Households with tiled, vinyl or laminate floors want the daily film of dust wiped up between proper cleanings. They need a small round mopping robot that drags a damp, washable cloth over the floor and gets away from walls and furniture by itself. It should work without an app, a map or a docking station.

It is a cheap product, sold online by a home brand. Parcels get thrown, and a robot that arrives rattling, flat or broken comes back at the brand's cost. It must stay off in its carton.

A light tap on top, with a wet hand, starts and stops it. The top must not collect water. The cloth comes off by hand for the washing machine. Owners should be able to clear wound-up hair and change the battery with one ordinary screwdriver. It charges from any 5 V phone charger through a USB-C lead.

The maker is a small-appliance firm with its own toolroom, plastics shop and assembly lines. Its suppliers cover sheet metal, castings, turned and formed parts, springs, rubber, textiles, electronics, finishing and packaging.

| Need | Target or limit |
|---|---|
| Yearly volume | 100,000 |
| Diameter, cloth included | 300 mm at most |
| Height | 85 mm at most |
| Mass, cloth dry | 700 g at most |
| Water carried in the cloth | 50 g |
| Speed when mopping | 0.15 m/s or more |
| Time to turn away from a wall | 3 s at most |
| Running time per charge | 2.5 h |
| Hand leaning on top | 100 N, without damage |
| Cloth thinner or thicker through wear and washing | 1.5 mm either way, still driving and wiping |
| Drop in its carton | 0.8 m |
| Surroundings | Indoors, wet floor, splashes from below |

# The design

## Drag, grip and a leaning hand

Three loads set the design.

- **Drag.** I want just over 1 N on the dry cloth. With 50 g of water that is about 1.8 N. At a friction of 0.6, which is a guess, the drag is 1.1 N.
- **Grip.** The rest of the weight must stand on the driven wheels.
- **A hand.** 100 N on top must reach the floor without passing through the gears.

## One motor that also steers

| Choice | Taken | Alternative | Why it loses |
|---|---|---|---|
| Steering | One motor; two wheels in a turret that swivels without end | Two motored wheels and bump sensors | A second motor, reducer and sensors in a cheap product |
| Turret height | Sprung, 2 mm each way | Fixed | The loaded pile is only 1.5 mm shallower than free, so 1.5 mm of wear takes away all its pressure |
| Second wheel | Driven through a slip clutch | Free on the axle | The driven wheel twists the turret with 34 mm times its push; the shaft balances at best 13/1.8 = 7.2 mm times it, so the turret only spins |
| | | Fast on the axle | Pivoting rolls the wheels opposite ways, so a tyre must skid at every wall |
| Reducer | Three spur stages, motor upright, 72 mm off centre | Motor on top, at the centre | The gearbox lid's plate ends 64.8 mm above the floor; a 25 mm motor on it reaches 89.8 mm |
| | | Worm | At 40% efficiency it gives 0.8 × 28.7 × 0.4 = 9 mN m, and I expect to need 14 |

A vertical drive shaft turns a crown gear on the wheel axle. The turret swivels on that same shaft. While the wheels can roll, the tyres hold the turret's course. At a wall the shaft turns the turret until the wheels point somewhere free. The body is round and has no front, so any new heading will do.

## Sharing the weight between cloth and wheels

The float spring is 0.7 mm wire, 11.2 mm outside, with six working coils. It is pressed from 24.3 to 10.4 mm: 13.9 mm × 0.3 N/mm = 4.2 N. The robot weighs 5.9 N, and about 0.7 N of that is turret and wheels. That leaves 1.0 N on the cloth. I reckon with 1.3 N, since 30 g of extra plastic adds 0.3 N. The output gear slides along its pinion as the turret floats, with 2.8 mm of face still in mesh at the lowest point.

So little cloth pressure is easily upset. The cell weighs 0.39 N and lies 69.5 mm off centre; its 27 N mm would shift the cloth's pressure by 21 mm. A 44 g steel rod, 88 mm out on the other side, balances cell and motor.

## A wheel that gives at a wall

The shaft's torque also twists the turret, so the slip wheel carries more than half the drag: 0.61 × 1.1 N = 0.67 N, or 8.7 mN m at 13 mm radius. Each tyre bears about 2.45 N, so it needs a friction of 0.27.

The clutch is a wrap spring on an 8 mm drum, always pushed the way that opens it. It slips at its own bending moment, 14.7 mN m, in both directions. The robot then pulls 14.7/13/0.61 = 1.85 N.

## From motor to floor

The 130-size motor gives 0.8 mN m at 7,500 rpm. The stages, 13:38, 17:53 and 20:63, reduce by 28.7, and the crown gear by another 1.8.

| At the drive shaft | Torque |
|---|---|
| Drag alone, 1.1 N × 13 mm / 1.8 | 7.9 mN m |
| With losses, an estimate to be tested | 14 mN m |
| Rated, 0.8 × 28.7 × 0.75 | 17 mN m |
| Stalled, 3.5 × 28.7 × 0.75 | 75 mN m |

The shaft runs in two bronze bushes, in the gearbox's floor and lid.

## Leading a hand past the gearbox

The deck sinks 0.3 mm on to three pillars of the drive plate. The plate sinks 2 mm on to a ring of the turret journal, and the load goes through the turret to the axle. Each wheel takes 50 N, 10.5 mm outside its bearing. That bends the 4 mm axle by 525 N mm, or 84 MPa. A hand over one wheel doubles that to 167 MPa, still under the 205 MPa or so at which annealed 304 yields.

## Pieces and processes at 100,000 a year

| Pieces | Material | Process |
|---|---|---|
| Shell, cap, base, door, drive plate, gearbox housing and lid, motor cup, turret disc, axle cover, ballast clamp | ABS | Injection moulding |
| Motor pinion, second gear, turret pinion | PA6 | Injection moulding |
| First, output and crown gears; journal, hubs, clutch drum | Acetal | Injection moulding |
| Tyres | Natural rubber | Pressed and cured |
| Drive shaft, axle, skid stud | Stainless 304 | Headed, knurls rolled |
| Float spring; clutch spring | Stainless 304; 301 | Coiled |
| Ballast rod | Mild steel | Sawn, zinc plated |
| Touch electrode | Brass | Blanked |
| Hook pads, mop backing; foam strips, cap gasket | Fabric; foam | Die-cut |
| Two circuit boards | FR4 | Etched, reflowed; headers soldered afterwards |

Moulding asks for draft and even walls, mostly 1.6 to 2 mm. The axle bearings are split between disc and cover, and the USB notch opens at the shell's lower edge, so both form in a straight pull. Every gear mesh pairs PA6 with acetal, so that like plastics do not rub. Heading suits stepped shafts, and the steps give each pressed piece a shoulder to stop on.

Motor, 18650 cell, rocker switch, USB-C socket, bushes, pins, washer, light pipe, connectors and chenille are bought. One tapping screw, 2.6 × 8 mm, is used in all 35 places.

## A tap on top, sorted wires

A brass disc under the closed cap senses the finger, so no button needs sealing. The rocker underneath cuts motor and controller off from the cell for shipping. It lies under the wet cloth, where a plain switch would let water in, so it is a sealed one.

The cap falls 1 mm over its 42 mm radius, and the deck 1.5 mm over the next 57.5 mm, about 1.4° and 1.5°, without a hollow. A ridge 2 mm above a flat deck would pen in over 50 ml of water. A foam gasket inside the cap's foot keeps water from the electrode, and the light pipe is glued in flush with the deck.

No wire crosses the swivel. On the control board no two plugs share both series and pin count, so leads cannot be swapped. Forks on the base's floor pinch the leads that run there. The cell's own plug comes out with it.

## Assembly and service

1. Fit the motor to the gearbox housing, and screw the housing to the drive plate.
2. Push the shaft up with journal, pinion and disc on it. Press on the output gear, add gears and float spring, and close the lid.
3. Lay in the wheel set and screw on the axle cover.
4. Screw this drive into the base; add ballast, boards and leads.
5. Screw on the shell from below. Fit the cell, its door, the hook pads and the mop.

The mop peels off hook pads. One screw opens the battery door, and two free the axle for clearing hair.

## Check against the brief

| Target | Verdict |
|---|---|
| 100,000 a year | Not shown; the processes suit it, but mould cavities, cycle and assembly times have to be worked out |
| Diameter 300 mm | Met, about 260 mm over the pile |
| Height 85 mm | Met, 78 mm |
| Mass 700 g | Met, 600 g by estimate |
| 50 g of water | To be tested: 1.85 N of pull against 1.1 N of drag, on a guessed friction |
| 0.15 m/s | Met by calculation at 3.7 V, 145 rpm × 82 mm = 0.2 m/s; the speed on a nearly empty cell has to be worked out |
| Away from a wall in 3 s | To be tested; a full turret turn takes 5.7 shaft turns, 1.3 s at 260 rpm |
| 2.5 h | Met by calculation with a new cell, 1.5 Ah × 3.7 V / 2 W = 2.8 h; little is left for ageing, and below 1.35 Ah it misses, so a cell of higher capacity must be chosen |
| 100 N on top | Axle holds, 167 MPa against 205 MPa; everything else in the path to be tested |
| Cloth ±1.5 mm | Float met, 2 mm each way; a thin cloth keeps 1.0 − 0.3 = 0.7 N, and its wiping is to be tested; pull to be tested: 1.4 N at the clutch's worst pairing against 1.3 N of drag, on a guessed friction |
| Carton drop | To be tested; foam holds cell and ballast, but the carton and its padding have still to be designed |
| Splashes | Missed at the battery door, which is not sealed; the rest to be tested, with water running off the top over the USB-C socket, which needs a cover |
| No water left on top | Met for puddles, as the top slopes outward by 1.4° to 1.5° with no hollows; clinging drops and the cap's gasket to be tested |
| Low price | Not costed |
| Any 5 V phone charger | Not shown; USB-C chargers need 5.1 kΩ from each CC pin to ground, which isn't in the model yet |
| Tap with a wet hand | To be tested, also with drops on the cap |
| Off in its carton | The rocker cuts the power; whether a drop can flip it is to be tested |

The clutch is the weak spot. Drum and spring bore are each held to 0.05 mm either way. A wet cloth 1.5 mm too thick presses 0.3 N harder and may drag 0.6 × 2.1 N = 1.3 N, so even the worst pairing must slip above 0.61 × 1.3 N × 13 mm = 10.3 mN m. With a free bore of 7.64 mm it would slip at 9 mN m, and the robot would pull only 1.1 N. The bore is therefore 7.58 mm. The wire's bending stiffness is 1,228 N mm², and 1,228 × (1/4.115 − 1/4.275) = 11.2 mN m, which pulls 11.2/13/0.61 = 1.4 N. Wire 2% thin would bring that down to 10.3 mN m, so its tolerance must be set too. The 0.6 is still a guess, so the drag has to be measured before the spring is ordered. The tightest pairing slips at 18 mN m, for which a tyre needs a friction of 18/13/2.45 = 0.57; turning at a wall has to be tested there. First samples go on wet tile.

One more weakness stays open: the path is random, and how much floor it wipes per charge has to be tested. Two others can hurt someone. The battery door has no gasket and lies under the wet cloth, so water can reach the cell. The door's seat is only 1.4 mm wide, and the slot for its tongue cuts through it. A wider seat, a tongue outside the gasket and a door stiff enough to squeeze it have to be worked out. Nothing senses a stair, so the robot can fall on someone; it must sense the edge whichever way it travels, and stop in time. The cloth hides the whole rim, so where sensors can look past it has to be worked out, and tested with a wet one on.

The door's gasket and the edge sensing are not yet in the model that follows, and both hold up its release.

design.py (build123d, millimetres) builds the pieces and their assembly, and ends with product, the parts list, where each made piece names the folder of its shop programs. Its other words: bodies: what moves as one, the first standing still; joins: how the copies of a body hold; joints: a tree, each at 0 in the pose drawn; holds_by: the pair that keeps a setting, or hand, or load; lifted: off the floor for this move; stops: copies that meet at the end of a range; couples: gears, screws, belts and cables; rolls: how it runs on the floor; springs: their two ends; cables: drawn only; order: each copy with the way it comes from, and how far; show: about six seconds of the product at work; along: threaded on before the wire is fixed; yearly: how many are made in a year; spec: the ratings, loads, sizes and flows of such a product; turn: leaves its place by turning; drives: what moves each axis; tools: tool points with their payload; tolerances: datums, sizes and fits that matter, by piece. Part 1 of 2:

FILE: design.py
"""Round mopping robot: a chenille ring under a moulded puck, driven by one motor through a bump-and-go turret."""
import functools
import math
import random
from collections import namedtuple

from build123d import *
from build123d import SkipClean


# Moulding and fastening
DRAFT, FIT_DRAFT, SHUT_OFF_DRAFT = 1, 0.6, 3
WALL, THIN_WALL, ROOT_R = 2, 1.6, 0.5
SCREW_D, SCREW_L, SCREW_HEAD_D = 2.6, 8, 4.9  # one tapping screw for plastics throughout
PILOT_D, CLEAR_D, BOSS_D, EAR_D = 2.1, 3, 5.5, 8.2
PRESS, LIGHT_PRESS = 0.08, 0.02  # how much smaller a bore is than what goes in: both shafts and the bushes; pins, the stud and the motor's shaft
PLAY, CLOSE_PLAY = 0.2, 0.15  # on the diameter: slip fits and half bearings; bores that turn on a shaft

# Shell: heights from its lower rim
SHELL_R, SHELL_WALL, EDGE_R = 115, 2, 1.5
SHOULDER_R, SHOULDER_H = 113, 45
BROW_R, BROW_H = 106, 47.5
DECK_R, DECK_H = 48.5, 49  # flat under the cap; from there it falls to the brow, so that water runs off
PIPE_D, PIPE_L, PIPE_SOCKET_H = 5, 20, 6  # light pipe from the lamps to the deck
PIPE_R, PIPE_ANGLE, PIPE_DROP = 73, 218, 0.55  # its end lies flush with the slope
NOTCH_W, NOTCH_H, NOTCH_R = 10, 9.5, 2.5
SPRUE_D = 4  # the sprue's stub, under the cap

# Cap: heights from its foot
CAP_FOOT_R, CAP_TOP_R, CAP_H, CAP_LAND = 48.5, 42, 6, 0.8
CAP_CROWN = 1  # rise from the top's edge to its middle
GASKET_R, GASKET_W, GASKET_FREE = 46.1, 2, 1.2  # squeezed to the height of the land
CAP_BOSS_R, CAP_BOSS_ANGLE, CAP_BOSS_DROP = 33, 90, 4  # clear of the gearbox
ELECTRODE_D, ELECTRODE_T, LEAD_R, LEAD_ANGLE, LEAD_HOLE_D = 48, 0.2, 20, 180, 8

# Base: heights from its underside
BASE_R, RIM_H, RIM_WALL, SEAM = 114.8, 8.8, 2.7, 0.2
LIP_R, LIP_H, LIP_GAP = 113.2, 2.5, 0.65
WELL_R = 52
TOWER_R, TOWER_COUNT, TOWER_D, TOWER_BORE, TOWER_H = 104, 6, 8.6, 6, 46
BAY_X, BAY_W, BAY_L, BAY_H = 69.5, 21, 70.5, 34  # for an 18650 cell, with its plug and a loop of lead on top
DOOR_W, DOOR_L, DOOR_T, DOOR_EAR_Y, DOOR_EAR_H = 24.2, 73.7, 1.5, -42, 4
TONGUE_W, TONGUE_L, DOOR_RIB_X, DOOR_RIB_H = 10, 2.5, 8.8, 6
CELL_D, CELL_L, CELL_H = 18.4, 69, 12.7  # 18650 with its protection board
CELL_LEAD_Y, CELL_LOOP_Y, CELL_SLOT = 28, -25, (8.6, 8)  # the slot passes a JST PH plug
FOAM_W, FOAM_L, FOAM_T, FOAM_SQUEEZE = 12, 50, 3, 1
ROCKER_R, ROCKER_ANGLE, ROCKER_SINK = 91, -46, 5.5
ROCKER_W, ROCKER_L, ROCKER_H, ROCKER_LUG_H, ROCKER_LUG_PITCH = 12.7, 19, 11, 17, 7  # KCD1 rocker
BEZEL_W, BEZEL_L, PANEL_T, ROCKER_TILT = 15, 21, 1.5, 12
PAD_R, PAD_W, PAD_SPAN, PAD_T, PAD_SINK = 76.5, 8, 54, 1, 0.5
PAD_ANGLES = (72, 144, 216, 288)
ROD_D, ROD_L, ROD_R, ROD_ANGLE = 12, 50, 88, 139  # brings the centre of mass over the swivel
CLAMP_W, CLAMP_SCREW_PITCH = 13, ROD_L + 7.2

# Mop ring
BACKING_T, BACKING_IN_R, BACKING_OUT_R = 1.5, 60, 113
PILE_H, TUFT_D, TUFT_L, PILE_REPEATS = 11.5, 3.4, 6.5, 12  # as pressed on the floor by a fifth of the weight; 1.5 mm deeper when free
HEM_R, WRAP_R, WRAP_H = 57, 121, 20
ELASTIC_L, ELASTIC_W, ELASTIC_T, ELASTIC_BITE = 600, 6, 1, 0.3

# Turret: heights from the axle
WHEEL_D, WHEEL_W, TRACK, TYRE_T, TYRE_CHAMFER, TYRE_STRETCH = 26, 18, 68, 2.5, 1.5, 0.8
DISC_D, DISC_UP = 98, 14.5
DISC_SCREW_R, DISC_SCREW_ANGLES = 38, (60, -90)
SCREW_RIM_D, SCREW_WELL_D, DISC_RIM_H, EAR_H = 7.6, 5.5, 1.2, 4.4
CUP_D, CUP_WALL, COVER_H = 31, 1.8, 10
COVER_RING_D, COVER_RING_W, COVER_RING_DEPTH = 20, 1.2, 0.3
TUBE_D, TUBE_IN, TUBE_OUT = 9, 9, 23.5
TUBE_RIB_W, TUBE_RIB_H, TUBE_RIB_PITCH = 1.2, 5.2, 4.4
COVER_SCREW_R, COVER_PEG_R, PEG_D = 19.5, 15.6, 2
STUD_D, STUD_L, STUD_HEAD_D, STUD_HEAD_H = 3, 4, 6.5, 0.8
JOURNAL_D, JOURNAL_NOSE, JOURNAL_H, JOURNAL_LAND, SPIGOT_D = 8.4, 6.2, 10.5, 4.5, 9.5
STOP_R, STOP_H, STOP_GAP = 10, 7, 1

# Shafts. Every knurl is a step smaller than the bores that pass over it, and ends at a shoulder
TIP_D, END_PLAY = 3, 0.3
SHAFT_D, SHAFT_UP, NECK_D, COLLAR_D, COLLAR_H, GEAR_SEAT_D, TOP_JOURNAL_L = 5, 5, 4, 7.5, 1.2, 4, 7.4
AXLE_D, AXLE_L, AXLE_COLLAR_D, AXLE_COLLAR_L, CROWN_SEAT_D, CROWN_SEAT_L, WHEEL_SEAT_L = 4, 84, 6, 8.85, 4.5, 8.5, 7
HUB_D, SLEEVE_D, SLEEVE_GAP = 6, 7.3, 0.5

# Float. The turret and its shaft rise and fall under a spring that carries the body, all but the 1.3 N that press the ring on the floor
FLOAT = 2  # each way; 1 mm more or less of pile changes the ring's load by 0.2 N
SPRING_D, SPRING_WIRE, SPRING_COILS, SPRING_FREE = 11.2, 0.7, 6, 24.3  # 0.3 N/mm, 4.2 N as fitted
WASHER_D, WASHER_BORE, WASHER_T = 16, 8.4, 1.6  # ISO 7089 M8

CLUTCH_WIRE, CLUTCH_TURNS, CLUTCH_PITCH, CLUTCH_FREE_BORE, CLUTCH_LEG, CLUTCH_UP = 0.6, 4.5, 0.65, 7.58, 6.4, 0.8
CLUTCH_BAND, CLUTCH_PLAY = 0.05, 26.5  # plus or minus on the drum and the spring's bore; degrees each way between the legs and the rib
DRUM_D, DRUM_L, DRUM_FLANGE_D, DRUM_FLANGE_T = 8, 4.2, 17, 1.2
CLUTCH_RIB_R, CLUTCH_RIB_L, CLUTCH_RIB_T, CLUTCH_RIB_H = 7.5, 4, 1.2, 6.4

# Gears: (pinion, wheel, profile shift) from the centre out to the motor
MODULE, PRESSURE_ANGLE, TOOTH_THINNING, CENTRE_SLACK = 0.7, 20, 0.07, 0.15
STAGES = ((20, 63, 0), (17, 53, 0), (13, 38, 0.3))
TURRET_PINION, TURRET_SHIFT, TURRET_PINION_L, CROWN_TEETH = 10, 0.3, 5, 18
CROWN_TIP, CROWN_ROOT, CROWN_END = 3.1, 4.6, 8.9  # along the axle, from the drive shaft
CROWN_FLANKS = ((6.1, 0.6, 1.35), (7.7, 0.25, 2.5))  # radius, tooth width at tip and root
GEAR_HUB_L, WHEEL_FACE, WHEEL_UP, MOTOR_PINION_L = 12.6, 4, 0.6, 8
OUTPUT_FACE, OUTPUT_HUB_D, OUTPUT_HUB_L, LAND_D, LAND_H = 3.5, 8, 7, 10.4, 2.6
LOWER_BUSH_D, UPPER_BUSH_D, BUSH_L, BUSH_LIP = 8, 5, 4, 1  # ISO 2795
GATE_R, GATE_D = 4.6, 1.6  # where a wheel is fed, just outside its thrust face
PIN_D, PIN_L, PIN_SINK = 2, 18, 3.2  # ISO 2338

# Drive plate and gearbox: x runs from the centre to the motor
DRIVE_ANGLE = -90
PLATE_R, PLATE_SCREW_R, PLATE_BORE, PLATE_BOSS_H, PLATE_RIB_H, POST_H = 55, 60, 12.4, 7, 6, 8.5
PILLAR_R, PILLAR_GAP = 45, 0.3
BOX_H, BOX_WALL, BOX_GAP, BOX_SEAT, BOX_TIP_R, LID_BOSS_H = 16.2, 1.9, 1, 2.6, 9.5, 3.2
SPRING_SEAT_H, LID_BUSH_DROP = 2, 3
BOX_EARS = ((8, 30), (8, -30), (36, 27), (36, -27))
MOTOR_D, MOTOR_FLATS, MOTOR_L, MOTOR_SHAFT_D, MOTOR_SHAFT_L = 20.1, 15.1, 25, 2, 9.4  # 130-size can
MOTOR_BOSS_D, MOTOR_TAIL_D, MOTOR_SCREW_Y = 6.15, 10, 14
MOTOR_LUG_Y, MOTOR_LUG_PITCH, MOTOR_LUG_L = -7.2, 6, 4.2

# Boards
BOARD_T, BOARD_HOLE_D, HOOD_W, HOOD_H = 1.6, 2.7, 6.5, 6
# JST plugs. No two on the control board are alike in series and pins, so that no leads can be swapped; the rocker's takes its outer pins only
Series = namedtuple("Series", "pitch pin hole ends width height wall shift mated")
PH = Series(pitch=2, pin=0.6, hole=0.75, ends=3.9, width=4.5, height=6, wall=0.5, shift=-0.55, mated=8)
XH = Series(pitch=2.5, pin=0.64, hole=1, ends=4.9, width=5.75, height=7, wall=0.8, shift=-0.53, mated=9.8)
ZH = Series(pitch=1.5, pin=0.5, hole=0.73, ends=3, width=3.5, height=4.5, wall=0.5, shift=-0.45, mated=5.6)
BOARD_L, BOARD_W, BOARD_R, BOARD_ANGLE, BOARD_UP = 64, 34, 76, 202, 33
BOARD_SCREWS, BOARD_RESTS = ((19, -12), (-19, 12)), ((19, 12), (-19, -12))
HEADERS = {  # x, y, turn, series, pins
    "cell": (28, -6, -90, PH, 3), "charge": (28, 6, -90, XH, 2), "motor": (-28, -7, 90, PH, 2), "rocker": (-28, 4, 90, PH, 4), "touch": (0, -12.5, 0, ZH, 2)}
USB_W, USB_H, USB_L, USB_MOUTH = 8.94, 3.26, 6.8, (8.34, 2.56)  # USB Type-C receptacle
USB_LEG_X, USB_LEG_YS = 4.32, (-2.6, -6.4)
SOCKET_Y, SOCKET_UP, SOCKET_OVERHANG, SOCKET_NOSE_W = 114.5, 13.2, 1.2, 12
SOCKET_BOARD_W, SOCKET_BOARD_L, SOCKET_HEADER_Y = 28, 22.5, -18
SOCKET_SCREWS = ((10, -9), (-10, -9))
WIRE_D, WIRE_UP, FORK_D, FORK_PINCH = 1.2, 3.2, 2, 0.2
TOUCH_WIRE_D = 1  # thin-walled, for the crimp of a JST ZH contact
WIRE_WAYS = {"cell": (69, (70, 110, 148), 3), "charge": (77, (118, 140), 2), "rocker": (89, (282, 255), 2), "motor": (75, (253,), 2)}  # radius, forks, wires

# Heights above the floor
AXLE_Z = WHEEL_D / 2
BASE_Z = PILE_H + BACKING_T
SHELL_Z = BASE_Z + RIM_H + SEAM
CAP_Z = SHELL_Z + DECK_H
JOURNAL_Z = AXLE_Z + DISC_UP + WALL
SHAFT_Z, COLLAR_Z = AXLE_Z + SHAFT_UP, JOURNAL_Z + JOURNAL_H
PLATE_Z = JOURNAL_Z + STOP_H + FLOAT
BOX_Z = PLATE_Z + POST_H
OUTPUT_Z = BOX_Z + THIN_WALL + FLOAT
SPRING_Z = OUTPUT_Z + LAND_H + WASHER_T
CELL_TOP_Z = BASE_Z + CELL_H + CELL_D / 2

# Worked out from the sizes above
CENTRES = [MODULE * (pinion + wheel) / 2 + CENTRE_SLACK for pinion, wheel, _ in STAGES]
GEAR_X = [sum(CENTRES[:k]) for k in range(len(STAGES) + 1)]
MOTOR_X = GEAR_X[-1]
LOBE_R = [MODULE * (wheel / 2 + 1 - shift) + BOX_GAP + BOX_WALL for _, wheel, shift in STAGES] + [BOX_TIP_R]
LID_SCREWS = [Vector(GEAR_X[k], 0) + Vector(LOBE_R[k] + 1.3, 0).rotate(Axis.Z, angle) for k, angle in ((0, 110), (0, -110), (2, 90), (2, -90), (3, 0))]
MOTOR_SCREWS = [(MOTOR_X, side * MOTOR_SCREW_Y) for side in (1, -1)]
REDUCTION = math.prod(wheel / pinion for pinion, wheel, _ in STAGES)
WELL_H = PLATE_Z - BASE_Z
PILLAR_H = CAP_Z - SHELL_WALL - PILLAR_GAP - PLATE_Z
SPRING_L = BOX_Z + BOX_H + SPRING_SEAT_H - SPRING_Z
SHOULDER_X = AXLE_L / 2 - WHEEL_SEAT_L
HUB_NOSE, HUB_SHOULDER = TUBE_OUT + SLEEVE_GAP - TRACK / 2, SHOULDER_X - TRACK / 2
CLUTCH_R = (DRUM_D + CLUTCH_WIRE) / 2 - 0.02
# Diameter and length of each step
STUD_STEPS = ((STUD_HEAD_D, STUD_HEAD_H), (STUD_D, STUD_L))
SHAFT_STEPS = (
    (TIP_D, TURRET_PINION_L), (NECK_D, COLLAR_Z - JOURNAL_LAND - SHAFT_Z - TURRET_PINION_L), (SHAFT_D, JOURNAL_LAND), (COLLAR_D, COLLAR_H),
    (SHAFT_D, OUTPUT_Z - COLLAR_Z - COLLAR_H), (GEAR_SEAT_D, OUTPUT_HUB_L), (TIP_D, TOP_JOURNAL_L))
AXLE_STEPS = (
    (TIP_D, WHEEL_SEAT_L), (AXLE_D, SHOULDER_X - AXLE_COLLAR_L), (AXLE_COLLAR_D, AXLE_COLLAR_L), (CROWN_SEAT_D, CROWN_SEAT_L),
    (AXLE_D, SHOULDER_X - CROWN_SEAT_L), (TIP_D, WHEEL_SEAT_L))
TONGUE_SLOT = (TONGUE_W + 0.6, 4.2, 0, WALL + DOOR_T + 0.8)
ROCKER_AT = Rot(0, 0, ROCKER_ANGLE) * Pos(ROCKER_R, 0)
BOARD_AT = Rot(0, 0, BOARD_ANGLE - 90) * Pos(0, BOARD_R)
ROD_AT = Rot(0, 0, ROD_ANGLE) * Pos(ROD_R, 0)
CLAMP_H = WALL + ROD_D + FOAM_T - FOAM_SQUEEZE
FLIP = Rot(180, 0, 0)


def polar(radius, angle, z=0):
    return Vector(radius, 0, z).rotate(Axis.Z, angle)


def post(d, root, tip, mode=Mode.ADD, draft=DRAFT):
    """A drafted boss or core pin from height root to height tip, d across at its tip."""
    length = abs(tip - root)
    foot = Plane((0, 0, root), z_dir=(0, 0, tip - root))
    if draft:
        add(Solid.make_cone(d / 2 + length * math.tan(math.radians(draft)), d / 2, length, foot), mode=mode)
    else:
        add(Solid.make_cylinder(d / 2, length, foot), mode=mode)


def boss(d, root, tip, draft=DRAFT):
    """A post with a rounded root."""
    length = abs(tip - root)
    foot = d / 2 + length * math.tan(math.radians(draft))
    with BuildPart(mode=Mode.PRIVATE) as pillar:
        with BuildSketch(Plane.XZ) as section:
            Polygon((0, -0.2), (foot + 0.7, -0.2), (foot + 0.7, 0), (foot, 0), (d / 2, length), (0, length), align=None)
            fillet(section.vertices().sort_by_distance((foot, 0))[0], ROOT_R)
        revolve(axis=Axis.Z)
    add(pillar.part.moved(Plane((0, 0, root), z_dir=(0, 0, tip - root)).location))


def bore(d, start, end):
    """A plain hole between two heights."""
    post(d, start, end, Mode.SUBTRACT, draft=0)


def lead_in(d, mouth, way, size=0.4):
    """A 45 degree chamfer on a hole's mouth; way is +1 if the hole runs up from there."""
    post(d - 0.2, mouth, mouth + way * (size + 0.1), Mode.SUBTRACT, draft=45)


def pilot(mouth, end):
    """The drafted hole that a tapping screw forms its thread in."""
    post(PILOT_D - 2 * abs(end - mouth) * math.tan(math.radians(FIT_DRAFT)), mouth, end, Mode.SUBTRACT, FIT_DRAFT)
    lead_in(PILOT_D, mouth, math.copysign(1, end - mouth), 0.3)


def block(length, width, root, tip, mode=Mode.ADD, draft=DRAFT):
    """A drafted rib or pocket from height root to height tip, length by width at its tip."""
    lean, height = abs(tip - root) * math.tan(math.radians(draft)), abs(tip - root)
    foot = Plane((0, 0, root), x_dir=(1, 0, 0), z_dir=(0, 0, tip - root))
    add(Solid.extrude_taper(Face(Wire.make_rect(length + 2 * lean, width + 2 * lean)), (0, 0, height), draft).moved(foot.location), mode=mode)


def ring_sector(radius, width, span):
    """A strip bent round the origin, centred on +x."""
    with BuildSketch() as sector:
        Circle(radius + width / 2)
        Circle(radius - width / 2, mode=Mode.SUBTRACT)
        Polygon((0, 0), polar(2 * radius, -span / 2), polar(2 * radius, span / 2), align=None, mode=Mode.INTERSECT)
        fillet(sector.vertices(), 1.5)
    return sector.sketch


def make_shell():
    under_deck = DECK_H - SHELL_WALL
    boss_foot = BASE_Z + TOWER_H - SHELL_Z
    cup_floor = DECK_H - CAP_BOSS_DROP
    with BuildPart() as shell:
        with BuildSketch(Plane.XZ):
            Polygon((0, 0), (SHELL_R, 0), (SHOULDER_R, SHOULDER_H), (BROW_R, BROW_H), (DECK_R, DECK_H), (0, DECK_H), align=None)
        revolve(axis=Axis.Z)
        with BuildSketch(Plane.XZ):  # the hollow, a wall's thickness inside
            Polygon(
                (0, 0), (SHELL_R - SHELL_WALL, 0), (SHOULDER_R - SHELL_WALL, SHOULDER_H - 1.4), (BROW_R - 0.3, BROW_H - SHELL_WALL),
                (DECK_R, under_deck), (0, under_deck), align=None)
        revolve(axis=Axis.Z, mode=Mode.SUBTRACT)
        fillet(shell.edges().filter_by(GeomType.CIRCLE).filter_by(lambda edge: edge.center().Z > 1 and edge.radius > DECK_R + 1), EDGE_R)
        # Rebate for the base's lip
        post(2 * (LIP_R + LIP_GAP), 0, LIP_H + SEAM, Mode.SUBTRACT)
        # Socket for the light pipe, which fills its hole in the deck
        with Locations(polar(PIPE_R, PIPE_ANGLE)):
            post(PIPE_D + 2.4, under_deck, under_deck - PIPE_SOCKET_H, draft=FIT_DRAFT)
            post(PIPE_D + 0.1, under_deck - PIPE_SOCKET_H, under_deck, Mode.SUBTRACT, FIT_DRAFT)
            bore(PIPE_D, under_deck - 1, DECK_H)
            lead_in(PIPE_D + PLAY, under_deck - PIPE_SOCKET_H, 1, 0.3)
        # Sockets for the cap's bosses, the touch lead's hole and the sprue's stub
        with PolarLocations(CAP_BOSS_R, 3, CAP_BOSS_ANGLE):
            boss(BOSS_D + 2 * THIN_WALL, under_deck, cup_floor - THIN_WALL)
            post(BOSS_D + PLAY, DECK_H, cup_floor, Mode.SUBTRACT)
            lead_in(BOSS_D + PLAY, DECK_H, -1)
            bore(CLEAR_D, cup_floor - THIN_WALL, cup_floor)
        with Locations(polar(LEAD_R, LEAD_ANGLE)):
            bore(LEAD_HOLE_D, under_deck, DECK_H)
        post(SPRUE_D, DECK_H, DECK_H + 2)
        # Screw bosses under the brow
        with PolarLocations(TOWER_R, TOWER_COUNT):
            post(2 * SCREW_D, BROW_H - 1, boss_foot, draft=FIT_DRAFT)
            pilot(boss_foot, BROW_H - 2)
        # Notch for the USB-C socket, and room behind it for the socket board's nose
        with BuildSketch(Plane.XZ.offset(-SHELL_R)) as notch:
            Trapezoid(NOTCH_W + 0.4, NOTCH_H, 90 - DRAFT, align=(Align.CENTER, Align.MIN))
            fillet(notch.vertices().group_by(Axis.Y)[-1], NOTCH_R)
        extrude(amount=5, mode=Mode.SUBTRACT)
        with Locations((0, SOCKET_Y - SOCKET_OVERHANG + PLAY - 2)):
            block(SOCKET_NOSE_W + 1, 4, 0, NOTCH_H - 3, Mode.SUBTRACT)
    return shell.part


def make_cap():
    with BuildPart() as cap:
        with BuildSketch(Plane.XZ) as profile:
            Polygon(
                (CAP_FOOT_R - 2.2, 0), (CAP_FOOT_R, 0), (CAP_FOOT_R - 0.1, CAP_LAND), (CAP_TOP_R, CAP_H), (0, CAP_H + CAP_CROWN), (0, CAP_H - WALL),
                (CAP_TOP_R - 0.7, CAP_H - WALL), (GASKET_R - GASKET_W - 0.2, CAP_LAND), (CAP_FOOT_R - 2.25, CAP_LAND), align=None)
            fillet(profile.vertices().filter_by(lambda v: v.X > 0 and v.Y > CAP_LAND), 1)
        revolve(axis=Axis.Z)
        with PolarLocations(CAP_BOSS_R, 3, CAP_BOSS_ANGLE):
            boss(BOSS_D, CAP_H - WALL, -CAP_BOSS_DROP, FIT_DRAFT)
            pilot(-CAP_BOSS_DROP, CAP_H - WALL)
    return cap.part


def make_cap_gasket():
    """Closed-cell foam, as squeezed between the deck and the ledge inside the cap's foot."""
    with BuildPart() as gasket:
        with BuildSketch():
            Circle(GASKET_R)
            Circle(GASKET_R - GASKET_W, mode=Mode.SUBTRACT)
        extrude(amount=CAP_LAND)
    return gasket.part


def make_electrode():
    """Brass foil that senses a finger through the cap."""
    with BuildPart() as electrode:
        with BuildSketch():
            Circle(ELECTRODE_D / 2)
        extrude(amount=ELECTRODE_T)
    return electrode.part


def header_length(series, pins):
    return series.pitch * (pins - 1) + series.ends


def door_outline(gap=0):
    with BuildSketch() as outline:
        RectangleRounded(DOOR_W + 2 * gap, DOOR_L + 2 * gap, 1.5 + gap)
        with Locations((0, DOOR_EAR_Y + 3)):
            SlotCenterToCenter(6, EAR_D + 2 * gap, rotation=90)
    return outline.sketch


def make_base():
    inner_r = BASE_R - RIM_WALL
    with BuildPart() as base:
        with BuildSketch(Plane.XZ) as profile:
            Polygon(
                (WELL_R, 0), (BASE_R - 0.3, 0), (BASE_R, RIM_H), (LIP_R, RIM_H), (LIP_R - 0.1, RIM_H + LIP_H), (inner_r, RIM_H + LIP_H), (inner_r - 0.15, WALL),
                (WELL_R + WALL, WALL), (WELL_R + WALL - 0.5, WELL_H), (WELL_R - 0.5, WELL_H), align=None)
            fillet(profile.vertices().group_by(Axis.Y)[0].sort_by(Axis.X)[-1], 3)
            fillet(profile.vertices().group_by(Axis.Y)[0].sort_by(Axis.X)[0], 1.5)
            fillet(profile.vertices().filter_by(lambda v: abs(v.Y - WALL) < 0.01), 0.8)
        revolve(axis=Axis.Z)
        # Tongue that closes the shell's notch under the socket
        with BuildSketch(Plane.XY.offset(RIM_H)):
            Circle(BASE_R)
            with Locations((0, SOCKET_Y - SOCKET_OVERHANG + PLAY)):
                Rectangle(NOTCH_W - 0.2, 3, align=(Align.CENTER, Align.MIN), mode=Mode.INTERSECT)
        extrude(amount=SOCKET_UP + BOARD_T - RIM_H - 0.1, taper=DRAFT)
        with Locations((0, LIP_R - 0.2)):
            block(NOTCH_W - 0.6, 1.4, RIM_H, RIM_H + LIP_H)
        # Hollow towers for the shell's screws
        with PolarLocations(TOWER_R, TOWER_COUNT):
            boss(TOWER_D, WALL, TOWER_H, FIT_DRAFT)
            with Locations((6.4, 0)):
                block(5.5, 1.2, WALL, RIM_H - 1)
            post(TOWER_BORE, 0, TOWER_H - THIN_WALL, Mode.SUBTRACT, FIT_DRAFT)
            bore(CLEAR_D, TOWER_H - THIN_WALL, TOWER_H)
        # Bosses for the drive plate
        with PolarLocations(PLATE_SCREW_R, 4, 45):
            boss(BOSS_D - 0.3, WALL, WELL_H, FIT_DRAFT)
            with Locations((-4.6, 0)):
                block(5, 1.1, WALL, WELL_H, draft=FIT_DRAFT)
            pilot(WELL_H, WALL + 2)
        # Battery bay with two saddles, the door's recess, its screw boss and the slot for its tongue
        with Locations((BAY_X, 0)):
            block(DOOR_W + 4, DOOR_L + 4, WALL, DOOR_T + WALL)
            block(BAY_W + 2 * THIN_WALL - 0.8, BAY_L + 2 * THIN_WALL - 0.8, WALL, BAY_H + THIN_WALL)
            with Locations((0, DOOR_EAR_Y)):
                post(EAR_D + 2 * THIN_WALL + 0.4, WALL, DOOR_EAR_H + THIN_WALL)
                post(BOSS_D, DOOR_EAR_H, DOOR_EAR_H + SCREW_L)
                post(EAR_D + 0.4, 0, DOOR_EAR_H, Mode.SUBTRACT)
                pilot(DOOR_EAR_H, DOOR_EAR_H + SCREW_L)
            add(extrude(door_outline(0.2), DOOR_T, mode=Mode.PRIVATE), mode=Mode.SUBTRACT)
            block(BAY_W - 0.8, BAY_L - 0.8, 0, BAY_H, Mode.SUBTRACT)
            with GridLocations(0, BAY_L / 2, 1, 2):
                with GridLocations(BAY_W / 2 + 4, 0, 2, 1):  # the cell's leads pass between their halves
                    block(BAY_W / 2 - 3, 1, BAY_H, CELL_H + 3, draft=FIT_DRAFT)
            with Locations((0, 0, CELL_H)):
                Cylinder(CELL_D / 2, BAY_L - 10, rotation=(90, 0, 0), mode=Mode.SUBTRACT)
            with Locations((0, CELL_LEAD_Y)):
                block(*CELL_SLOT, BAY_H, BAY_H + THIN_WALL, Mode.SUBTRACT, SHUT_OFF_DRAFT)
            with Locations((0, DOOR_L / 2 - 2)):
                block(*TONGUE_SLOT, Mode.SUBTRACT, SHUT_OFF_DRAFT)
            with Locations((0, DOOR_L / 2 + 2.1)):
                block(TONGUE_W + 0.6, 4, WALL + DOOR_T, WALL, Mode.SUBTRACT)
        # Sunk panel for the KCD1 rocker, cut-out 19.2 x 12.9
        with Locations(ROCKER_AT):
            block(BEZEL_W + 1 + 2 * THIN_WALL, BEZEL_L + 1 + 2 * THIN_WALL, WALL, ROCKER_SINK + PANEL_T)
            block(BEZEL_W + 1, BEZEL_L + 1, 0, ROCKER_SINK, Mode.SUBTRACT)
            Box(ROCKER_W + PLAY, ROCKER_L + PLAY, 4 * ROCKER_SINK, mode=Mode.SUBTRACT)
        # Fields for the hook pads
        with BuildSketch():
            with Locations([Rot(0, 0, angle) for angle in PAD_ANGLES]):
                add(ring_sector(PAD_R, PAD_W + 1, PAD_SPAN + 0.8))
        extrude(amount=PAD_SINK, mode=Mode.SUBTRACT)
        # Cradle of the ballast rod, between the bosses of its clamp
        with Locations(ROD_AT):
            with GridLocations(ROD_D + THIN_WALL + 0.2, ROD_L - 16, 2, 2):
                block(THIN_WALL - 0.3, 6, WALL, WALL + 8)
            with GridLocations(0, CLAMP_SCREW_PITCH, 1, 2):
                boss(BOSS_D, WALL, CLAMP_H, FIT_DRAFT)
                pilot(CLAMP_H, 2 * WALL)
        # Posts for both boards, closed against the wet ring, and forks that pinch the wires
        with Locations(BOARD_AT):
            with Locations(*BOARD_SCREWS, *BOARD_RESTS):
                boss(BOSS_D + 0.5, WALL, BOARD_UP, FIT_DRAFT)
                post(3.4, 0, BOARD_UP - SCREW_L - THIN_WALL, Mode.SUBTRACT, FIT_DRAFT)
                pilot(BOARD_UP, BOARD_UP - SCREW_L)
        with Locations((0, SOCKET_Y)), Locations(*SOCKET_SCREWS):
            boss(BOSS_D, WALL, SOCKET_UP)
            pilot(SOCKET_UP, WALL)
        for radius, angles, wires in WIRE_WAYS.values():
            with Locations([polar(radius + side * (wires * WIRE_D + FORK_D - FORK_PINCH) / 2, angle) for angle in angles for side in (1, -1)]):
                boss(FORK_D, WALL, WALL + 6)
    return base.part


def make_door():
    with BuildPart() as door:
        extrude(door_outline(), DOOR_T)
        with Locations((0, DOOR_EAR_Y)):
            post(EAR_D - 0.3, DOOR_T, DOOR_EAR_H)
            bore(SCREW_HEAD_D + 0.6, 0, DOOR_EAR_H - DOOR_T)
            bore(CLEAR_D, 0, DOOR_EAR_H)
        with GridLocations(2 * DOOR_RIB_X, 0, 2, 1):  # ribs beside the cell
            block(1.1, BAY_L - 10, DOOR_T, DOOR_RIB_H, draft=FIT_DRAFT)
        with BuildSketch(Plane.YZ):  # tongue
            with Locations((DOOR_L / 2, DOOR_T)):
                Polygon((-2.5, 0), (0, 0), (0, WALL - DOOR_T + 0.1), (TONGUE_L, WALL - DOOR_T + 0.1), (TONGUE_L, DOOR_T), (0.5, WALL), (-2, WALL), align=None)
        extrude(amount=TONGUE_W / 2, both=True)
    return door.part


def make_foam():
    """Closed-cell: one strip presses the cell into its saddles, another the ballast into its cradle."""
    with BuildPart() as foam:
        with BuildSketch():
            RectangleRounded(FOAM_W, FOAM_L, 2)
        extrude(amount=FOAM_T)
    return foam.part


def make_hook_pad():
    with BuildPart() as pad:
        extrude(ring_sector(PAD_R, PAD_W, PAD_SPAN).moved(Pos(-PAD_R, 0)), PAD_T)
    return pad.part


def make_mop_backing():
    """Loop fabric that the hook pads sink into, so that the whole base presses the ring."""
    with BuildPart() as backing:
        with BuildSketch():
            Circle(BACKING_OUT_R)
            Circle(BACKING_IN_R, mode=Mode.SUBTRACT)
        extrude(amount=BACKING_T)
    return backing.part


@functools.cache
def strand(length):
    """One chenille strand along +z, rooted below z = 0."""
    with BuildPart(mode=Mode.PRIVATE) as tuft:
        with BuildSketch(Plane.XZ):
            Polygon((0, -1.2), (TUFT_D / 2, -1.2), (TUFT_D / 2 - 0.45, length - 0.8), (0, length), align=None)
        revolve(axis=Axis.Z)
    return tuft.part


def make_mop_pile():
    """A flat ring of chenille, 114 mm inside and 270 mm outside: hemmed at the opening, sewn to the backing, and gathered on the elastic,
    which draws it up round the base's rim. The strands' matted roots are one layer."""
    inside = BASE_R - ELASTIC_BITE + ELASTIC_T
    # Rows of strands: radius, height, angle above the horizontal, length, spacing, scatter in degrees
    rows = [(radius, TUFT_L, -90, TUFT_L, 6, 10) for radius in range(HEM_R + 7, SHELL_R, 5)]
    rows += [
        (WRAP_R - 2.5, TUFT_L + 0.2, -48, 8.5, 4.8, 9), (WRAP_R - 0.2, TUFT_L + 1, -36, 10.5, 4.4, 11), (WRAP_R, 10.8, -22, 8.5, 4.6, 17),
        (WRAP_R, 14.4, 2, 7.5, 4.6, 19), (WRAP_R - 0.8, 17.8, 28, 7, 4.6, 19), (WRAP_R - 3.6, WRAP_H - 0.5, 66, 5.5, 4.4, 14),
    ]
    scatter = random.Random(1).uniform
    span = 360 / PILE_REPEATS
    with BuildPart() as sector:
        with BuildSketch(Plane.XZ) as profile:
            Polygon((HEM_R, TUFT_L), (WRAP_R, TUFT_L), (WRAP_R, WRAP_H - 3), (WRAP_R - 3, WRAP_H), (inside, WRAP_H), (inside, PILE_H), (HEM_R, PILE_H), align=None)
            fillet(profile.vertices().group_by(Axis.X)[0], 2)
        revolve(axis=Axis.Z, revolution_arc=span)
        strands = []
        for radius, height, angle, length, spacing, spread in rows:
            count = round(math.radians(span) * radius / spacing)
            for k in range(count):
                free = min(k, count - 1 - k, 2) / 2  # strands keep inside their sector
                around = span * (k + 0.5 + free * scatter(-0.15, 0.15)) / count
                nap = spread * math.sin(math.radians(PILE_REPEATS * around + 25 * height))  # neighbours lean together, in locks
                lean = Rot(0, 90 - angle + scatter(-spread, spread), 0) * Rot(free * (nap + scatter(-spread, spread) / 2), 0, 0)
                tuft = strand(round(length * scatter(0.8, 1.1), 1)).moved(Rot(0, 0, around) * Pos(radius, 0, height) * lean)
                strands.append(tuft.moved(Pos(0, 0, max(0, -tuft.bounding_box().min.Z))))
        add(strands)
    first, *others = [sector.part.solid().moved(place) for place in PolarLocations(0, PILE_REPEATS)]
    with SkipClean():
        return first.fuse(*others, glue=True)


def make_ring_elastic():
    """As it lies on the base's rim, stretched by a fifth."""
    with BuildPart() as band:
        with BuildSketch():
            Circle(BASE_R - ELASTIC_BITE + ELASTIC_T)
            Circle(BASE_R - ELASTIC_BITE, mode=Mode.SUBTRACT)
        extrude(amount=ELASTIC_W)
    return band.part


def make_drive_plate():
    """Roof of the well; carries the gearbox, and props the deck so that a hand on the cap bears on the turret."""
    with BuildPart() as plate:
        with BuildSketch():
            Circle(PLATE_R)
            with PolarLocations(PLATE_SCREW_R - 4, 4, 45):
                SlotCenterToCenter(8, EAR_D)
        extrude(amount=WALL)
        with BuildSketch():  # spigot in the well
            Circle(WELL_R - 0.5 - PLAY)
            Circle(WELL_R - 0.5 - PLAY - THIN_WALL, mode=Mode.SUBTRACT)
        extrude(amount=-WALL)
        chamfer(plate.edges().group_by(Axis.Z)[0].sort_by(SortBy.RADIUS)[-1], 0.5)
        with PolarLocations(PLATE_SCREW_R, 4, 45):
            bore(CLEAR_D + 0.2, 0, WALL)
        with PolarLocations(PLATE_R / 2 + 1, 6):
            block(PLATE_R - 8, 1.3, WALL, PLATE_RIB_H)
        # Splash collar round the gearbox's boss
        boss(PLATE_BORE + 2 * THIN_WALL, WALL, PLATE_BOSS_H)
        post(PLATE_BORE, 0, PLATE_BOSS_H, Mode.SUBTRACT)
        with PolarLocations(PILLAR_R, 3, CAP_BOSS_ANGLE - DRIVE_ANGLE):
            boss(TOWER_D, WALL, PILLAR_H, FIT_DRAFT)
            post(TOWER_BORE, 0, PILLAR_H - THIN_WALL, Mode.SUBTRACT, FIT_DRAFT)
        with Locations(*BOX_EARS):
            boss(BOSS_D, WALL, POST_H)
            pilot(POST_H, 0.7 * WALL)
    return plate.part


def make_ballast_rod():
    """Offsets the cell and the motor."""
    with BuildPart() as rod:
        Cylinder(ROD_D / 2, ROD_L)
    return rod.part


def make_ballast_clamp():
    """A ribbed bar along the rod."""
    with BuildPart() as clamp:
        with BuildSketch():
            RectangleRounded(CLAMP_W, CLAMP_SCREW_PITCH + EAR_D, 3)
            with GridLocations(0, CLAMP_SCREW_PITCH, 1, 2):
                Circle(CLEAR_D / 2, mode=Mode.SUBTRACT)
        extrude(amount=WALL)
        with GridLocations(CLAMP_W - 3, 0, 2, 1):
            block(1.3, CLAMP_SCREW_PITCH, WALL, WALL + 3)
    return clamp.part


def teardrop(inset=0):
    """Outline of the gearbox: a lobe round each wheel, tapering to the motor."""
    with BuildSketch() as outline:
        for x, radius in zip(GEAR_X, LOBE_R):
            with Locations((x, 0)):
                Circle(radius - inset)
        wide, narrow = LOBE_R[0] - 2.5 - inset, BOX_TIP_R - 0.5 - inset
        Polygon((0, -wide), (GEAR_X[1], -wide + 2), (MOTOR_X, -narrow), (MOTOR_X, narrow), (GEAR_X[1], wide - 2), (0, wide), align=None)
    return outline.sketch


def make_gearbox_housing():
    with BuildPart() as housing:
        extrude(teardrop(), BOX_H, taper=DRAFT)
        with Locations(LID_SCREWS):
            post(BOSS_D, 0, BOX_H, draft=FIT_DRAFT)
        with BuildSketch():  # ears, and the flange that the motor's cup is screwed to
            for x, y in BOX_EARS:
                with Locations((x, y / 2)):
                    SlotCenterToCenter(abs(y), EAR_D, rotation=90)
            with Locations((MOTOR_X, 0)):
                Circle(MOTOR_D / 2 + 2.5)
                SlotCenterToCenter(2 * MOTOR_SCREW_Y, EAR_D, rotation=90)
        extrude(amount=THIN_WALL)
        extrude(teardrop(BOX_WALL - 0.25).moved(Pos(0, 0, BOX_H)), THIN_WALL - BOX_H, taper=DRAFT, mode=Mode.SUBTRACT)
        with Locations(LID_SCREWS):
            pilot(BOX_H, THIN_WALL)
        with Locations(*BOX_EARS[:2]):  # sockets that centre it on the drive plate's posts
            post(EAR_D - 0.1, 0, -1.5)
            bore(BOSS_D + PLAY, -1.5, 0)
        with Locations(*BOX_EARS, *MOTOR_SCREWS):
            bore(CLEAR_D + 0.2, 0, THIN_WALL)
        # Seat of the lower bush, with a lip under it
        post(LOWER_BUSH_D + 2 * THIN_WALL, 0, THIN_WALL - BUSH_L - BUSH_LIP)
        bore(SHAFT_D + 0.8, THIN_WALL - BUSH_L - BUSH_LIP, 0)
        bore(LOWER_BUSH_D - PRESS, THIN_WALL - BUSH_L, THIN_WALL)
        lead_in(LOWER_BUSH_D, THIN_WALL, -1, 0.3)
        with Locations([(x, 0) for x in GEAR_X[1:-1]]):
            post(HUB_D, THIN_WALL, BOX_SEAT)
            post(BOSS_D, 0, BOX_SEAT - PIN_SINK - 1.2)
            bore(PIN_D - LIGHT_PRESS, BOX_SEAT - PIN_SINK, BOX_SEAT)
            lead_in(PIN_D, BOX_SEAT, -1, 0.3)
        with Locations((MOTOR_X, 0)):
            bore(MOTOR_BOSS_D + 0.1, 0, THIN_WALL)
            lead_in(MOTOR_BOSS_D + 0.1, 0, 1, 0.3)
    return housing.part


def make_gearbox_lid():
    thrust_face = BOX_SEAT + GEAR_HUB_L + 0.4 - BOX_H
    with BuildPart() as lid:
        with BuildSketch():
            add(teardrop(0.25))
            with Locations(LID_SCREWS):
                Circle(BOSS_D / 2 + 0.4)
                Circle(CLEAR_D / 2, mode=Mode.SUBTRACT)
        extrude(amount=THIN_WALL)
        with BuildSketch():  # lip inside the housing's wall
            add(teardrop(BOX_WALL - 0.1))
            add(teardrop(BOX_WALL + 1.1), mode=Mode.SUBTRACT)
        extrude(amount=-1)
        with Locations([(x, 0) for x in GEAR_X[1:-1]]):
            boss(PIN_D + CLOSE_PLAY + 2 * THIN_WALL, THIN_WALL, LID_BOSS_H)
            post(HUB_D + 0.5, 0, thrust_face)
            bore(PIN_D + CLOSE_PLAY, thrust_face, LID_BOSS_H - 1.2)
            lead_in(PIN_D + CLOSE_PLAY, thrust_face, 1, 0.3)
        # Dome that seats the float spring, round the boss of the upper bush
        boss(SPRING_D + 1 + 2 * THIN_WALL, THIN_WALL, SPRING_SEAT_H + THIN_WALL)
        post(SPRING_D + 1, 0, SPRING_SEAT_H, Mode.SUBTRACT)
        post(UPPER_BUSH_D + 3.6, SPRING_SEAT_H, -LID_BUSH_DROP)
        bore(TIP_D + 0.6, 0, SPRING_SEAT_H + THIN_WALL)
        bore(UPPER_BUSH_D - PRESS, -LID_BUSH_DROP, BUSH_L - LID_BUSH_DROP)
        lead_in(UPPER_BUSH_D, -LID_BUSH_DROP, 1, 0.3)
    return lid.part


def motor_outline(grow=0):
    with BuildSketch() as outline:
        Circle(MOTOR_D / 2 + grow)
        Rectangle(MOTOR_FLATS + 2 * grow, 2 * MOTOR_D, mode=Mode.INTERSECT)
    return outline.sketch


def make_motor_cup():
    """Holds the 130-size motor by its flats under the gearbox's tip."""
    with BuildPart() as cup:
        extrude(motor_outline(0.4 + THIN_WALL), MOTOR_L + 0.1 + THIN_WALL, taper=FIT_DRAFT)
        with BuildSketch():
            SlotCenterToCenter(2 * MOTOR_SCREW_Y, BOSS_D, rotation=90)
        extrude(amount=SCREW_L, taper=FIT_DRAFT)
        extrude(motor_outline(0.4), MOTOR_L + 0.1, taper=FIT_DRAFT, mode=Mode.SUBTRACT)
        with GridLocations(0, 2 * MOTOR_SCREW_Y, 1, 2):
            pilot(0, SCREW_L)
        with BuildSketch(Plane.XY.offset(MOTOR_L)):  # opening for the tail bearing and both lugs
            Circle(MOTOR_TAIL_D / 2 + PLAY)
            Rectangle(MOTOR_LUG_PITCH + 3, 1 - MOTOR_LUG_Y, align=(Align.CENTER, Align.MIN))
        extrude(amount=2 * THIN_WALL, mode=Mode.SUBTRACT)
    return cup.part


def gear_outline(teeth, shift=0, pinion=False, addendum=1):
    """Involute teeth. A wheel has a tooth on +x; a pinion has a gap on -x."""
    pressure = math.radians(PRESSURE_ANGLE)
    pitch_r = MODULE * teeth / 2
    base_r, tip_r, root_r = pitch_r * math.cos(pressure), pitch_r + MODULE * (addendum + shift), pitch_r - MODULE * (1.25 - shift)
    thickness = MODULE * (math.pi / 2 + 2 * shift * math.tan(pressure)) - TOOTH_THINNING

    def flank(radius, side):
        roll = math.acos(min(base_r / radius, 1))
        return polar(radius, side * math.degrees(thickness / (2 * pitch_r) + math.tan(pressure) - pressure - math.tan(roll) + roll))

    start_r = base_r if base_r > root_r + 0.1 else root_r
    with BuildSketch(mode=Mode.PRIVATE) as tooth:
        with BuildLine():
            for side in (1, -1):
                ThreePointArc(flank(start_r, side), flank((start_r + tip_r) / 2, side), flank(tip_r, side))
                Line(flank(start_r, side), flank(start_r, side) * ((root_r - 0.3) / start_r))
            Line(flank(tip_r, 1), flank(tip_r, -1))
            Line(*[flank(start_r, side) * ((root_r - 0.3) / start_r) for side in (1, -1)])
        make_face()
    with BuildSketch() as gear:
        Circle(root_r)
        with PolarLocations(0, teeth, 180 + 180 / teeth if pinion else 0):
            add(tooth.sketch)
    return gear.sketch


def hollow_ring(inner_r, outer_r, mouth, floor):
    """Cores out a gear between its hub and its rim."""
    lean = abs(floor - mouth) * math.tan(math.radians(DRAFT))
    section = Plane.XZ * Face(Wire.make_polygon([(inner_r, mouth), (outer_r, mouth), (outer_r - lean, floor), (inner_r + lean, floor)]))
    revolve(section, Axis.Z, mode=Mode.SUBTRACT)


def rim_bore(stage):
    """Radius inside the toothed rim of a stage's wheel."""
    _, teeth, shift = STAGES[stage]
    return MODULE * (teeth / 2 - 1.25 - shift) - 1.9


def cluster_gear(stage):
    """The webbed wheel of a stage, with the next stage's pinion on it."""
    (_, teeth, shift), small = STAGES[stage], STAGES[stage - 1][0]
    web_top, hole = WHEEL_UP + WHEEL_FACE, PIN_D + CLOSE_PLAY
    hub_d = hole + 2.8
    with BuildPart() as gear:
        extrude(gear_outline(teeth, -shift).moved(Pos(0, 0, WHEEL_UP)), WHEEL_FACE)
        hollow_ring(hub_d / 2, rim_bore(stage), WHEEL_UP, web_top - THIN_WALL)
        extrude(gear_outline(small, pinion=True).moved(Pos(0, 0, web_top)), GEAR_HUB_L - web_top - END_PLAY)
        hollow_ring(hub_d / 2, MODULE * (small / 2 - 1.25) - 1.3, GEAR_HUB_L - END_PLAY, web_top)
        post(hub_d - 0.2, web_top, GEAR_HUB_L, draft=FIT_DRAFT)
        post(hub_d - 0.2, WHEEL_UP, 0)
        with Locations((GATE_R, 0)):  # the gate's stub
            post(GATE_D, web_top - THIN_WALL / 2, 0)
        bore(hole, 0, GEAR_HUB_L)
        lead_in(hole, 0, 1, 0.3)
        lead_in(hole, GEAR_HUB_L, -1, 0.3)
    return gear.part

def make_output_gear():
    """Slides along the second gear's pinion as the turret floats; the spring's washer runs on the land round its hub."""
    _, teeth, shift = STAGES[0]
    web_top = WHEEL_UP + THIN_WALL
    with BuildPart() as gear:
        extrude(gear_outline(teeth, -shift).moved(Pos(0, 0, WHEEL_UP)), OUTPUT_FACE)
        post(2 * rim_bore(0), WHEEL_UP + OUTPUT_FACE, web_top, Mode.SUBTRACT)
        post(LAND_D, web_top, LAND_H)
        post(OUTPUT_HUB_D, LAND_H, OUTPUT_HUB_L, draft=FIT_DRAFT)
        post(OUTPUT_HUB_D - 0.5, WHEEL_UP, 0)
        bore(GEAR_SEAT_D - PRESS, 0, OUTPUT_HUB_L)
        lead_in(GEAR_SEAT_D - PRESS, 0, 1, 0.3)
    return gear.part


def make_second_gear():
    return cluster_gear(1)


def make_first_gear():
    return cluster_gear(2)


def pinion(teeth, shift, length, hole, depth):
    """Its bore runs up from z = 0."""
    with BuildPart() as gear:
        extrude(gear_outline(teeth, shift, pinion=True, addendum=0.9), length)
        bore(hole, 0, depth)
        lead_in(hole, 0, 1, 0.3)
    return gear.part


def make_motor_pinion():
    """The floor of its bore stops on the end of the motor's shaft."""
    return pinion(STAGES[-1][0], STAGES[-1][2], MOTOR_PINION_L, MOTOR_SHAFT_D - LIGHT_PRESS, MOTOR_SHAFT_L - BOX_SEAT + PLAY)


def make_turret_pinion():
    return pinion(TURRET_PINION, TURRET_SHIFT, TURRET_PINION_L, TIP_D - PRESS, TURRET_PINION_L)


def make_crown_gear():
    """z = 0 is the root of its teeth, which point to -z."""
    height, back = CROWN_ROOT - CROWN_TIP, CROWN_END - CROWN_ROOT
    with BuildPart(mode=Mode.PRIVATE) as tooth:
        for radius, tip, root in CROWN_FLANKS:
            with BuildSketch(Plane.YZ.offset(radius)):
                Polygon((-root / 2, 0), (-tip / 2, -height), (tip / 2, -height), (root / 2, 0), align=None)
        loft(ruled=True)
    with BuildPart() as crown:
        post(2 * CROWN_FLANKS[1][0] + 0.3, 0, THIN_WALL)
        post(SLEEVE_D, THIN_WALL, back)
        post(SLEEVE_D, 0, -CROWN_ROOT, draft=FIT_DRAFT)
        with PolarLocations(0, CROWN_TEETH):
            add(tooth.part)
        bore(CROWN_SEAT_D - PRESS, -CROWN_ROOT, back)
        lead_in(CROWN_SEAT_D - PRESS, -CROWN_ROOT, 1)
    return crown.part


def make_turret_journal():
    """The turret's bearing on the drive shaft, between the pinion and the collar: a land at each end, so that it cannot cock. Its inner ring
    ends the float on the drive plate, and the lower, outer ring bears only under a hand's weight."""
    with BuildPart() as journal:
        for radius, height in ((DISC_SCREW_R, STOP_H - STOP_GAP), (STOP_R, STOP_H)):
            post(2 * radius + THIN_WALL, 0, height)
            post(2 * radius - THIN_WALL - 0.25, height, 0, Mode.SUBTRACT)
        with PolarLocations(DISC_SCREW_R / 2 + 1.5, 6):
            block(DISC_SCREW_R - 3, THIN_WALL, 0, STOP_H - 2.5)
        with Locations([polar(DISC_SCREW_R, angle) for angle in DISC_SCREW_ANGLES]):
            post(BOSS_D, 0, STOP_H - STOP_GAP + 0.2)
            pilot(0, STOP_H)
        post(JOURNAL_D, 0, JOURNAL_H, draft=FIT_DRAFT)
        post(SPIGOT_D, 0, -WALL, draft=0)
        post(SLEEVE_D, -WALL, -JOURNAL_NOSE, draft=FIT_DRAFT)
        post(NECK_D + CLOSE_PLAY, JOURNAL_H, -JOURNAL_NOSE, Mode.SUBTRACT, FIT_DRAFT)
        post(SHAFT_D + CLOSE_PLAY, JOURNAL_H, JOURNAL_H - JOURNAL_LAND - 0.5, Mode.SUBTRACT, FIT_DRAFT)
        lead_in(SHAFT_D + PLAY, JOURNAL_H, -1, 0.3)
    return journal.part


def axle_bearings():
    """Cuts the axle's half bore into a face at z = 0."""
    Cylinder((AXLE_D + PLAY) / 2, 2 * TUBE_OUT + 2, rotation=(0, 90, 0), mode=Mode.SUBTRACT)


def make_turret_disc():
    """The disc, and under it the upper half of the gear cup and of both axle bearings."""
    top = DISC_UP + WALL
    with BuildPart() as disc:
        with BuildSketch(Plane.XY.offset(DISC_UP)):
            Circle(DISC_D / 2)
            Circle((SPIGOT_D + CLOSE_PLAY) / 2, mode=Mode.SUBTRACT)
        extrude(amount=WALL)
        with Locations([polar(DISC_SCREW_R, angle) for angle in DISC_SCREW_ANGLES]):  # rims round the screws' heads
            post(SCREW_RIM_D, DISC_UP, DISC_UP - DISC_RIM_H)
            post(SCREW_WELL_D, DISC_UP - DISC_RIM_H, DISC_UP, Mode.SUBTRACT)
            bore(CLEAR_D, DISC_UP, top)
        post(CUP_D, DISC_UP, 0, draft=FIT_DRAFT)
        with GridLocations(0, 2 * COVER_SCREW_R, 1, 2):
            post(BOSS_D + 0.5, DISC_UP, 0, draft=FIT_DRAFT)
        with GridLocations(0, 2 * COVER_PEG_R + 2, 1, 2):
            block(BOSS_D - 1.5, 4, DISC_UP, 0, draft=FIT_DRAFT)
        post(CUP_D - 2 * CUP_WALL - 0.3, 0, DISC_UP, Mode.SUBTRACT, FIT_DRAFT)
        with GridLocations(TUBE_IN + TUBE_OUT, 0, 2, 1):
            block(TUBE_OUT - TUBE_IN, TUBE_D, DISC_UP, 0, draft=FIT_DRAFT)
            block(TUBE_OUT - TUBE_IN - 2 * CUP_WALL, TUBE_D - 2 * CUP_WALL, top, AXLE_D / 2 + CUP_WALL, Mode.SUBTRACT, FIT_DRAFT)
        axle_bearings()
        with GridLocations(0, 2 * COVER_SCREW_R, 1, 2):
            pilot(0, DISC_UP)
        with GridLocations(0, 2 * COVER_PEG_R, 1, 2):
            post(PEG_D - 0.1, 0, DISC_UP - 2, Mode.SUBTRACT, FIT_DRAFT)
        lead_in(SPIGOT_D + CLOSE_PLAY, top, -1)
    return disc.part


def make_axle_cover():
    """Lower half of the gear cup and of both axle bearings; it stands on its parting face."""
    with BuildPart() as cover:
        post(CUP_D - 0.35, 0, COVER_H)
        fillet(cover.edges().group_by(Axis.Z)[-1], 1.5)
        with BuildSketch(Plane.XY.offset(COVER_H)):  # ring round the stud
            Circle((COVER_RING_D + COVER_RING_W) / 2)
            Circle((COVER_RING_D - COVER_RING_W) / 2, mode=Mode.SUBTRACT)
        extrude(amount=-COVER_RING_DEPTH, mode=Mode.SUBTRACT)
        with BuildSketch():
            SlotCenterToCenter(2 * COVER_SCREW_R, SCREW_RIM_D + 0.2, rotation=90)
        extrude(amount=EAR_H, taper=DRAFT)
        with BuildSketch(Plane.YZ):
            Circle(TUBE_D / 2)
            Rectangle(TUBE_D, TUBE_D, align=(Align.CENTER, Align.MIN), mode=Mode.INTERSECT)
        extrude(amount=TUBE_OUT, both=True)
        with GridLocations(0, TUBE_RIB_PITCH, 1, 2):
            block(2 * TUBE_OUT - 0.5, TUBE_RIB_W, 0, TUBE_RIB_H)
        post(CUP_D - 2 * CUP_WALL - 0.3, 0, COVER_H - THIN_WALL, Mode.SUBTRACT)
        with GridLocations(2 * TUBE_IN + THIN_WALL, 0, 2, 1):  # thrust walls for the crown gear
            block(THIN_WALL, TUBE_D - 1, COVER_H - THIN_WALL, 0, draft=FIT_DRAFT)
        axle_bearings()
        post(BOSS_D, COVER_H - THIN_WALL, COVER_H - STUD_L)
        bore(STUD_D - LIGHT_PRESS, COVER_H - STUD_L, COVER_H)
        lead_in(STUD_D, COVER_H, -1, 0.3)
        with GridLocations(0, 2 * COVER_SCREW_R, 1, 2):
            post(SCREW_WELL_D, EAR_H, WALL, Mode.SUBTRACT)
            bore(CLEAR_D, 0, WALL)
        with GridLocations(0, 2 * COVER_PEG_R, 1, 2):
            post(PEG_D - 0.15, 0, -2, draft=2)
    return cover.part


def stepped_profile(steps):
    """Half section of a headed shaft from z = 0 up, with chamfered ends and broken shoulders."""
    radii = [0, *(d / 2 for d, _ in steps), 0]
    points, z = [(0, 0)], 0
    for below, r, above, (_, length) in zip(radii, radii[1:], radii[2:], steps):
        low, high = (0.1 if neighbour else 0.3 for neighbour in (below, above))
        points += [(r - low, z), (r, z + low)] if r > below else [(r, z)]
        z += length
        points += [(r, z - high), (r - high, z)] if r > above else [(r, z)]
    return [*points, (0, z)]


def stepped_shaft(steps):
    with BuildPart() as shaft:
        with BuildSketch(Plane.XZ):
            Polygon(*stepped_profile(steps), align=None)
        revolve(axis=Axis.Z)
    return shaft.part


def make_skid_stud():
    """Takes the wear when the turret crosses a threshold."""
    return stepped_shaft(STUD_STEPS)


def make_drive_shaft():
    """The turret's kingpin too: its collar bears on the journal. Knurled under the turret pinion and the output gear."""
    return stepped_shaft(SHAFT_STEPS)


def make_axle():
    """Its collar and the crown gear fill the room between the thrust walls. Knurled under the crown gear and at both ends."""
    return stepped_shaft(AXLE_STEPS)


def wheel_hub():
    """A rim with a bead for the tyre, on a web at z = 0, and a sleeve that runs in to the turret's bearing."""
    rim_d, half = WHEEL_D - 2 * TYRE_T, WHEEL_W / 2
    with BuildPart() as hub:
        for side in (1, -1):
            post(rim_d - 0.2, 0, side * half, draft=FIT_DRAFT)
            post(rim_d + 1.5, 0, side)
            post(rim_d - 2 * THIN_WALL, side * half, side * CUP_WALL / 2, Mode.SUBTRACT, FIT_DRAFT)
        post(SLEEVE_D, 0, HUB_NOSE, draft=FIT_DRAFT)
    return hub.part


def make_drive_hub():
    """The step in its bore stops on the axle's shoulder."""
    with BuildPart() as hub:
        add(wheel_hub())
        post(HUB_D + 0.5, 0, HUB_SHOULDER + WHEEL_SEAT_L, draft=FIT_DRAFT)
        post(AXLE_D + CLOSE_PLAY, HUB_NOSE, HUB_SHOULDER, Mode.SUBTRACT, FIT_DRAFT)
        bore(TIP_D - PRESS, HUB_SHOULDER, HUB_SHOULDER + WHEEL_SEAT_L)
        lead_in(AXLE_D + 0.4, HUB_NOSE, 1, 0.3)
        lead_in(TIP_D - PRESS, HUB_SHOULDER, 1, 0.25)
    return hub.part


def make_slip_hub():
    """Turns on the axle; a rib inside its rim stands between the clutch spring's legs."""
    with BuildPart() as hub:
        add(wheel_hub())
        with Locations((0, -CLUTCH_RIB_R)):
            block(CLUTCH_RIB_T, CLUTCH_RIB_L, CUP_WALL / 2, CLUTCH_RIB_H, draft=FIT_DRAFT)
        post(AXLE_D + CLOSE_PLAY, HUB_NOSE, CUP_WALL / 2, Mode.SUBTRACT, FIT_DRAFT)
        lead_in(AXLE_D + 0.4, HUB_NOSE, 1, 0.3)
    return hub.part


def make_clutch_drum():
    """Pressed on to the axle's shoulder, it keeps the slip wheel on, and its flange closes the wheel against hair and grit."""
    barrel = WHEEL_SEAT_L - DRUM_FLANGE_T
    with BuildPart() as drum:
        post(DRUM_D, DRUM_L, 0, draft=0)
        chamfer(drum.edges().group_by(Axis.Z)[0], 0.5)
        post(DRUM_D + 2 * CLUTCH_WIRE, barrel, DRUM_L)  # collar that keeps the spring's outer leg on the wheel's rib
        post(DRUM_FLANGE_D, barrel, WHEEL_SEAT_L)
        bore(TIP_D - PRESS, 0, WHEEL_SEAT_L)
        lead_in(TIP_D - PRESS, 0, 1, 0.25)
    return drum.part


def make_tyre():
    bore_d = WHEEL_D - 2 * TYRE_T - TYRE_STRETCH
    with BuildPart() as tyre:
        Cylinder(WHEEL_D / 2, WHEEL_W)
        chamfer(tyre.edges().filter_by(GeomType.CIRCLE), TYRE_CHAMFER)
        bore(bore_d, -WHEEL_W / 2, WHEEL_W / 2)
        bore(bore_d + 1.8, -1.1, 1.1)
    return tyre.part


def make_clutch_spring():
    """A right-hand wrap spring, sprung open on its drum, with a straight leg at each end."""
    with BuildPart() as spring:
        with BuildLine() as wire:
            coil = Helix(CLUTCH_PITCH, CLUTCH_TURNS * CLUTCH_PITCH, CLUTCH_R)
            leg = Line(coil @ 0 - (coil % 0) * CLUTCH_LEG, coil @ 0)
            Line(coil @ 1, coil @ 1 + (coil % 1) * CLUTCH_LEG)
        with BuildSketch(Plane(leg @ 0, z_dir=leg % 0)):
            Circle(CLUTCH_WIRE / 2)
        sweep(path=wire.wire())
    return spring.part
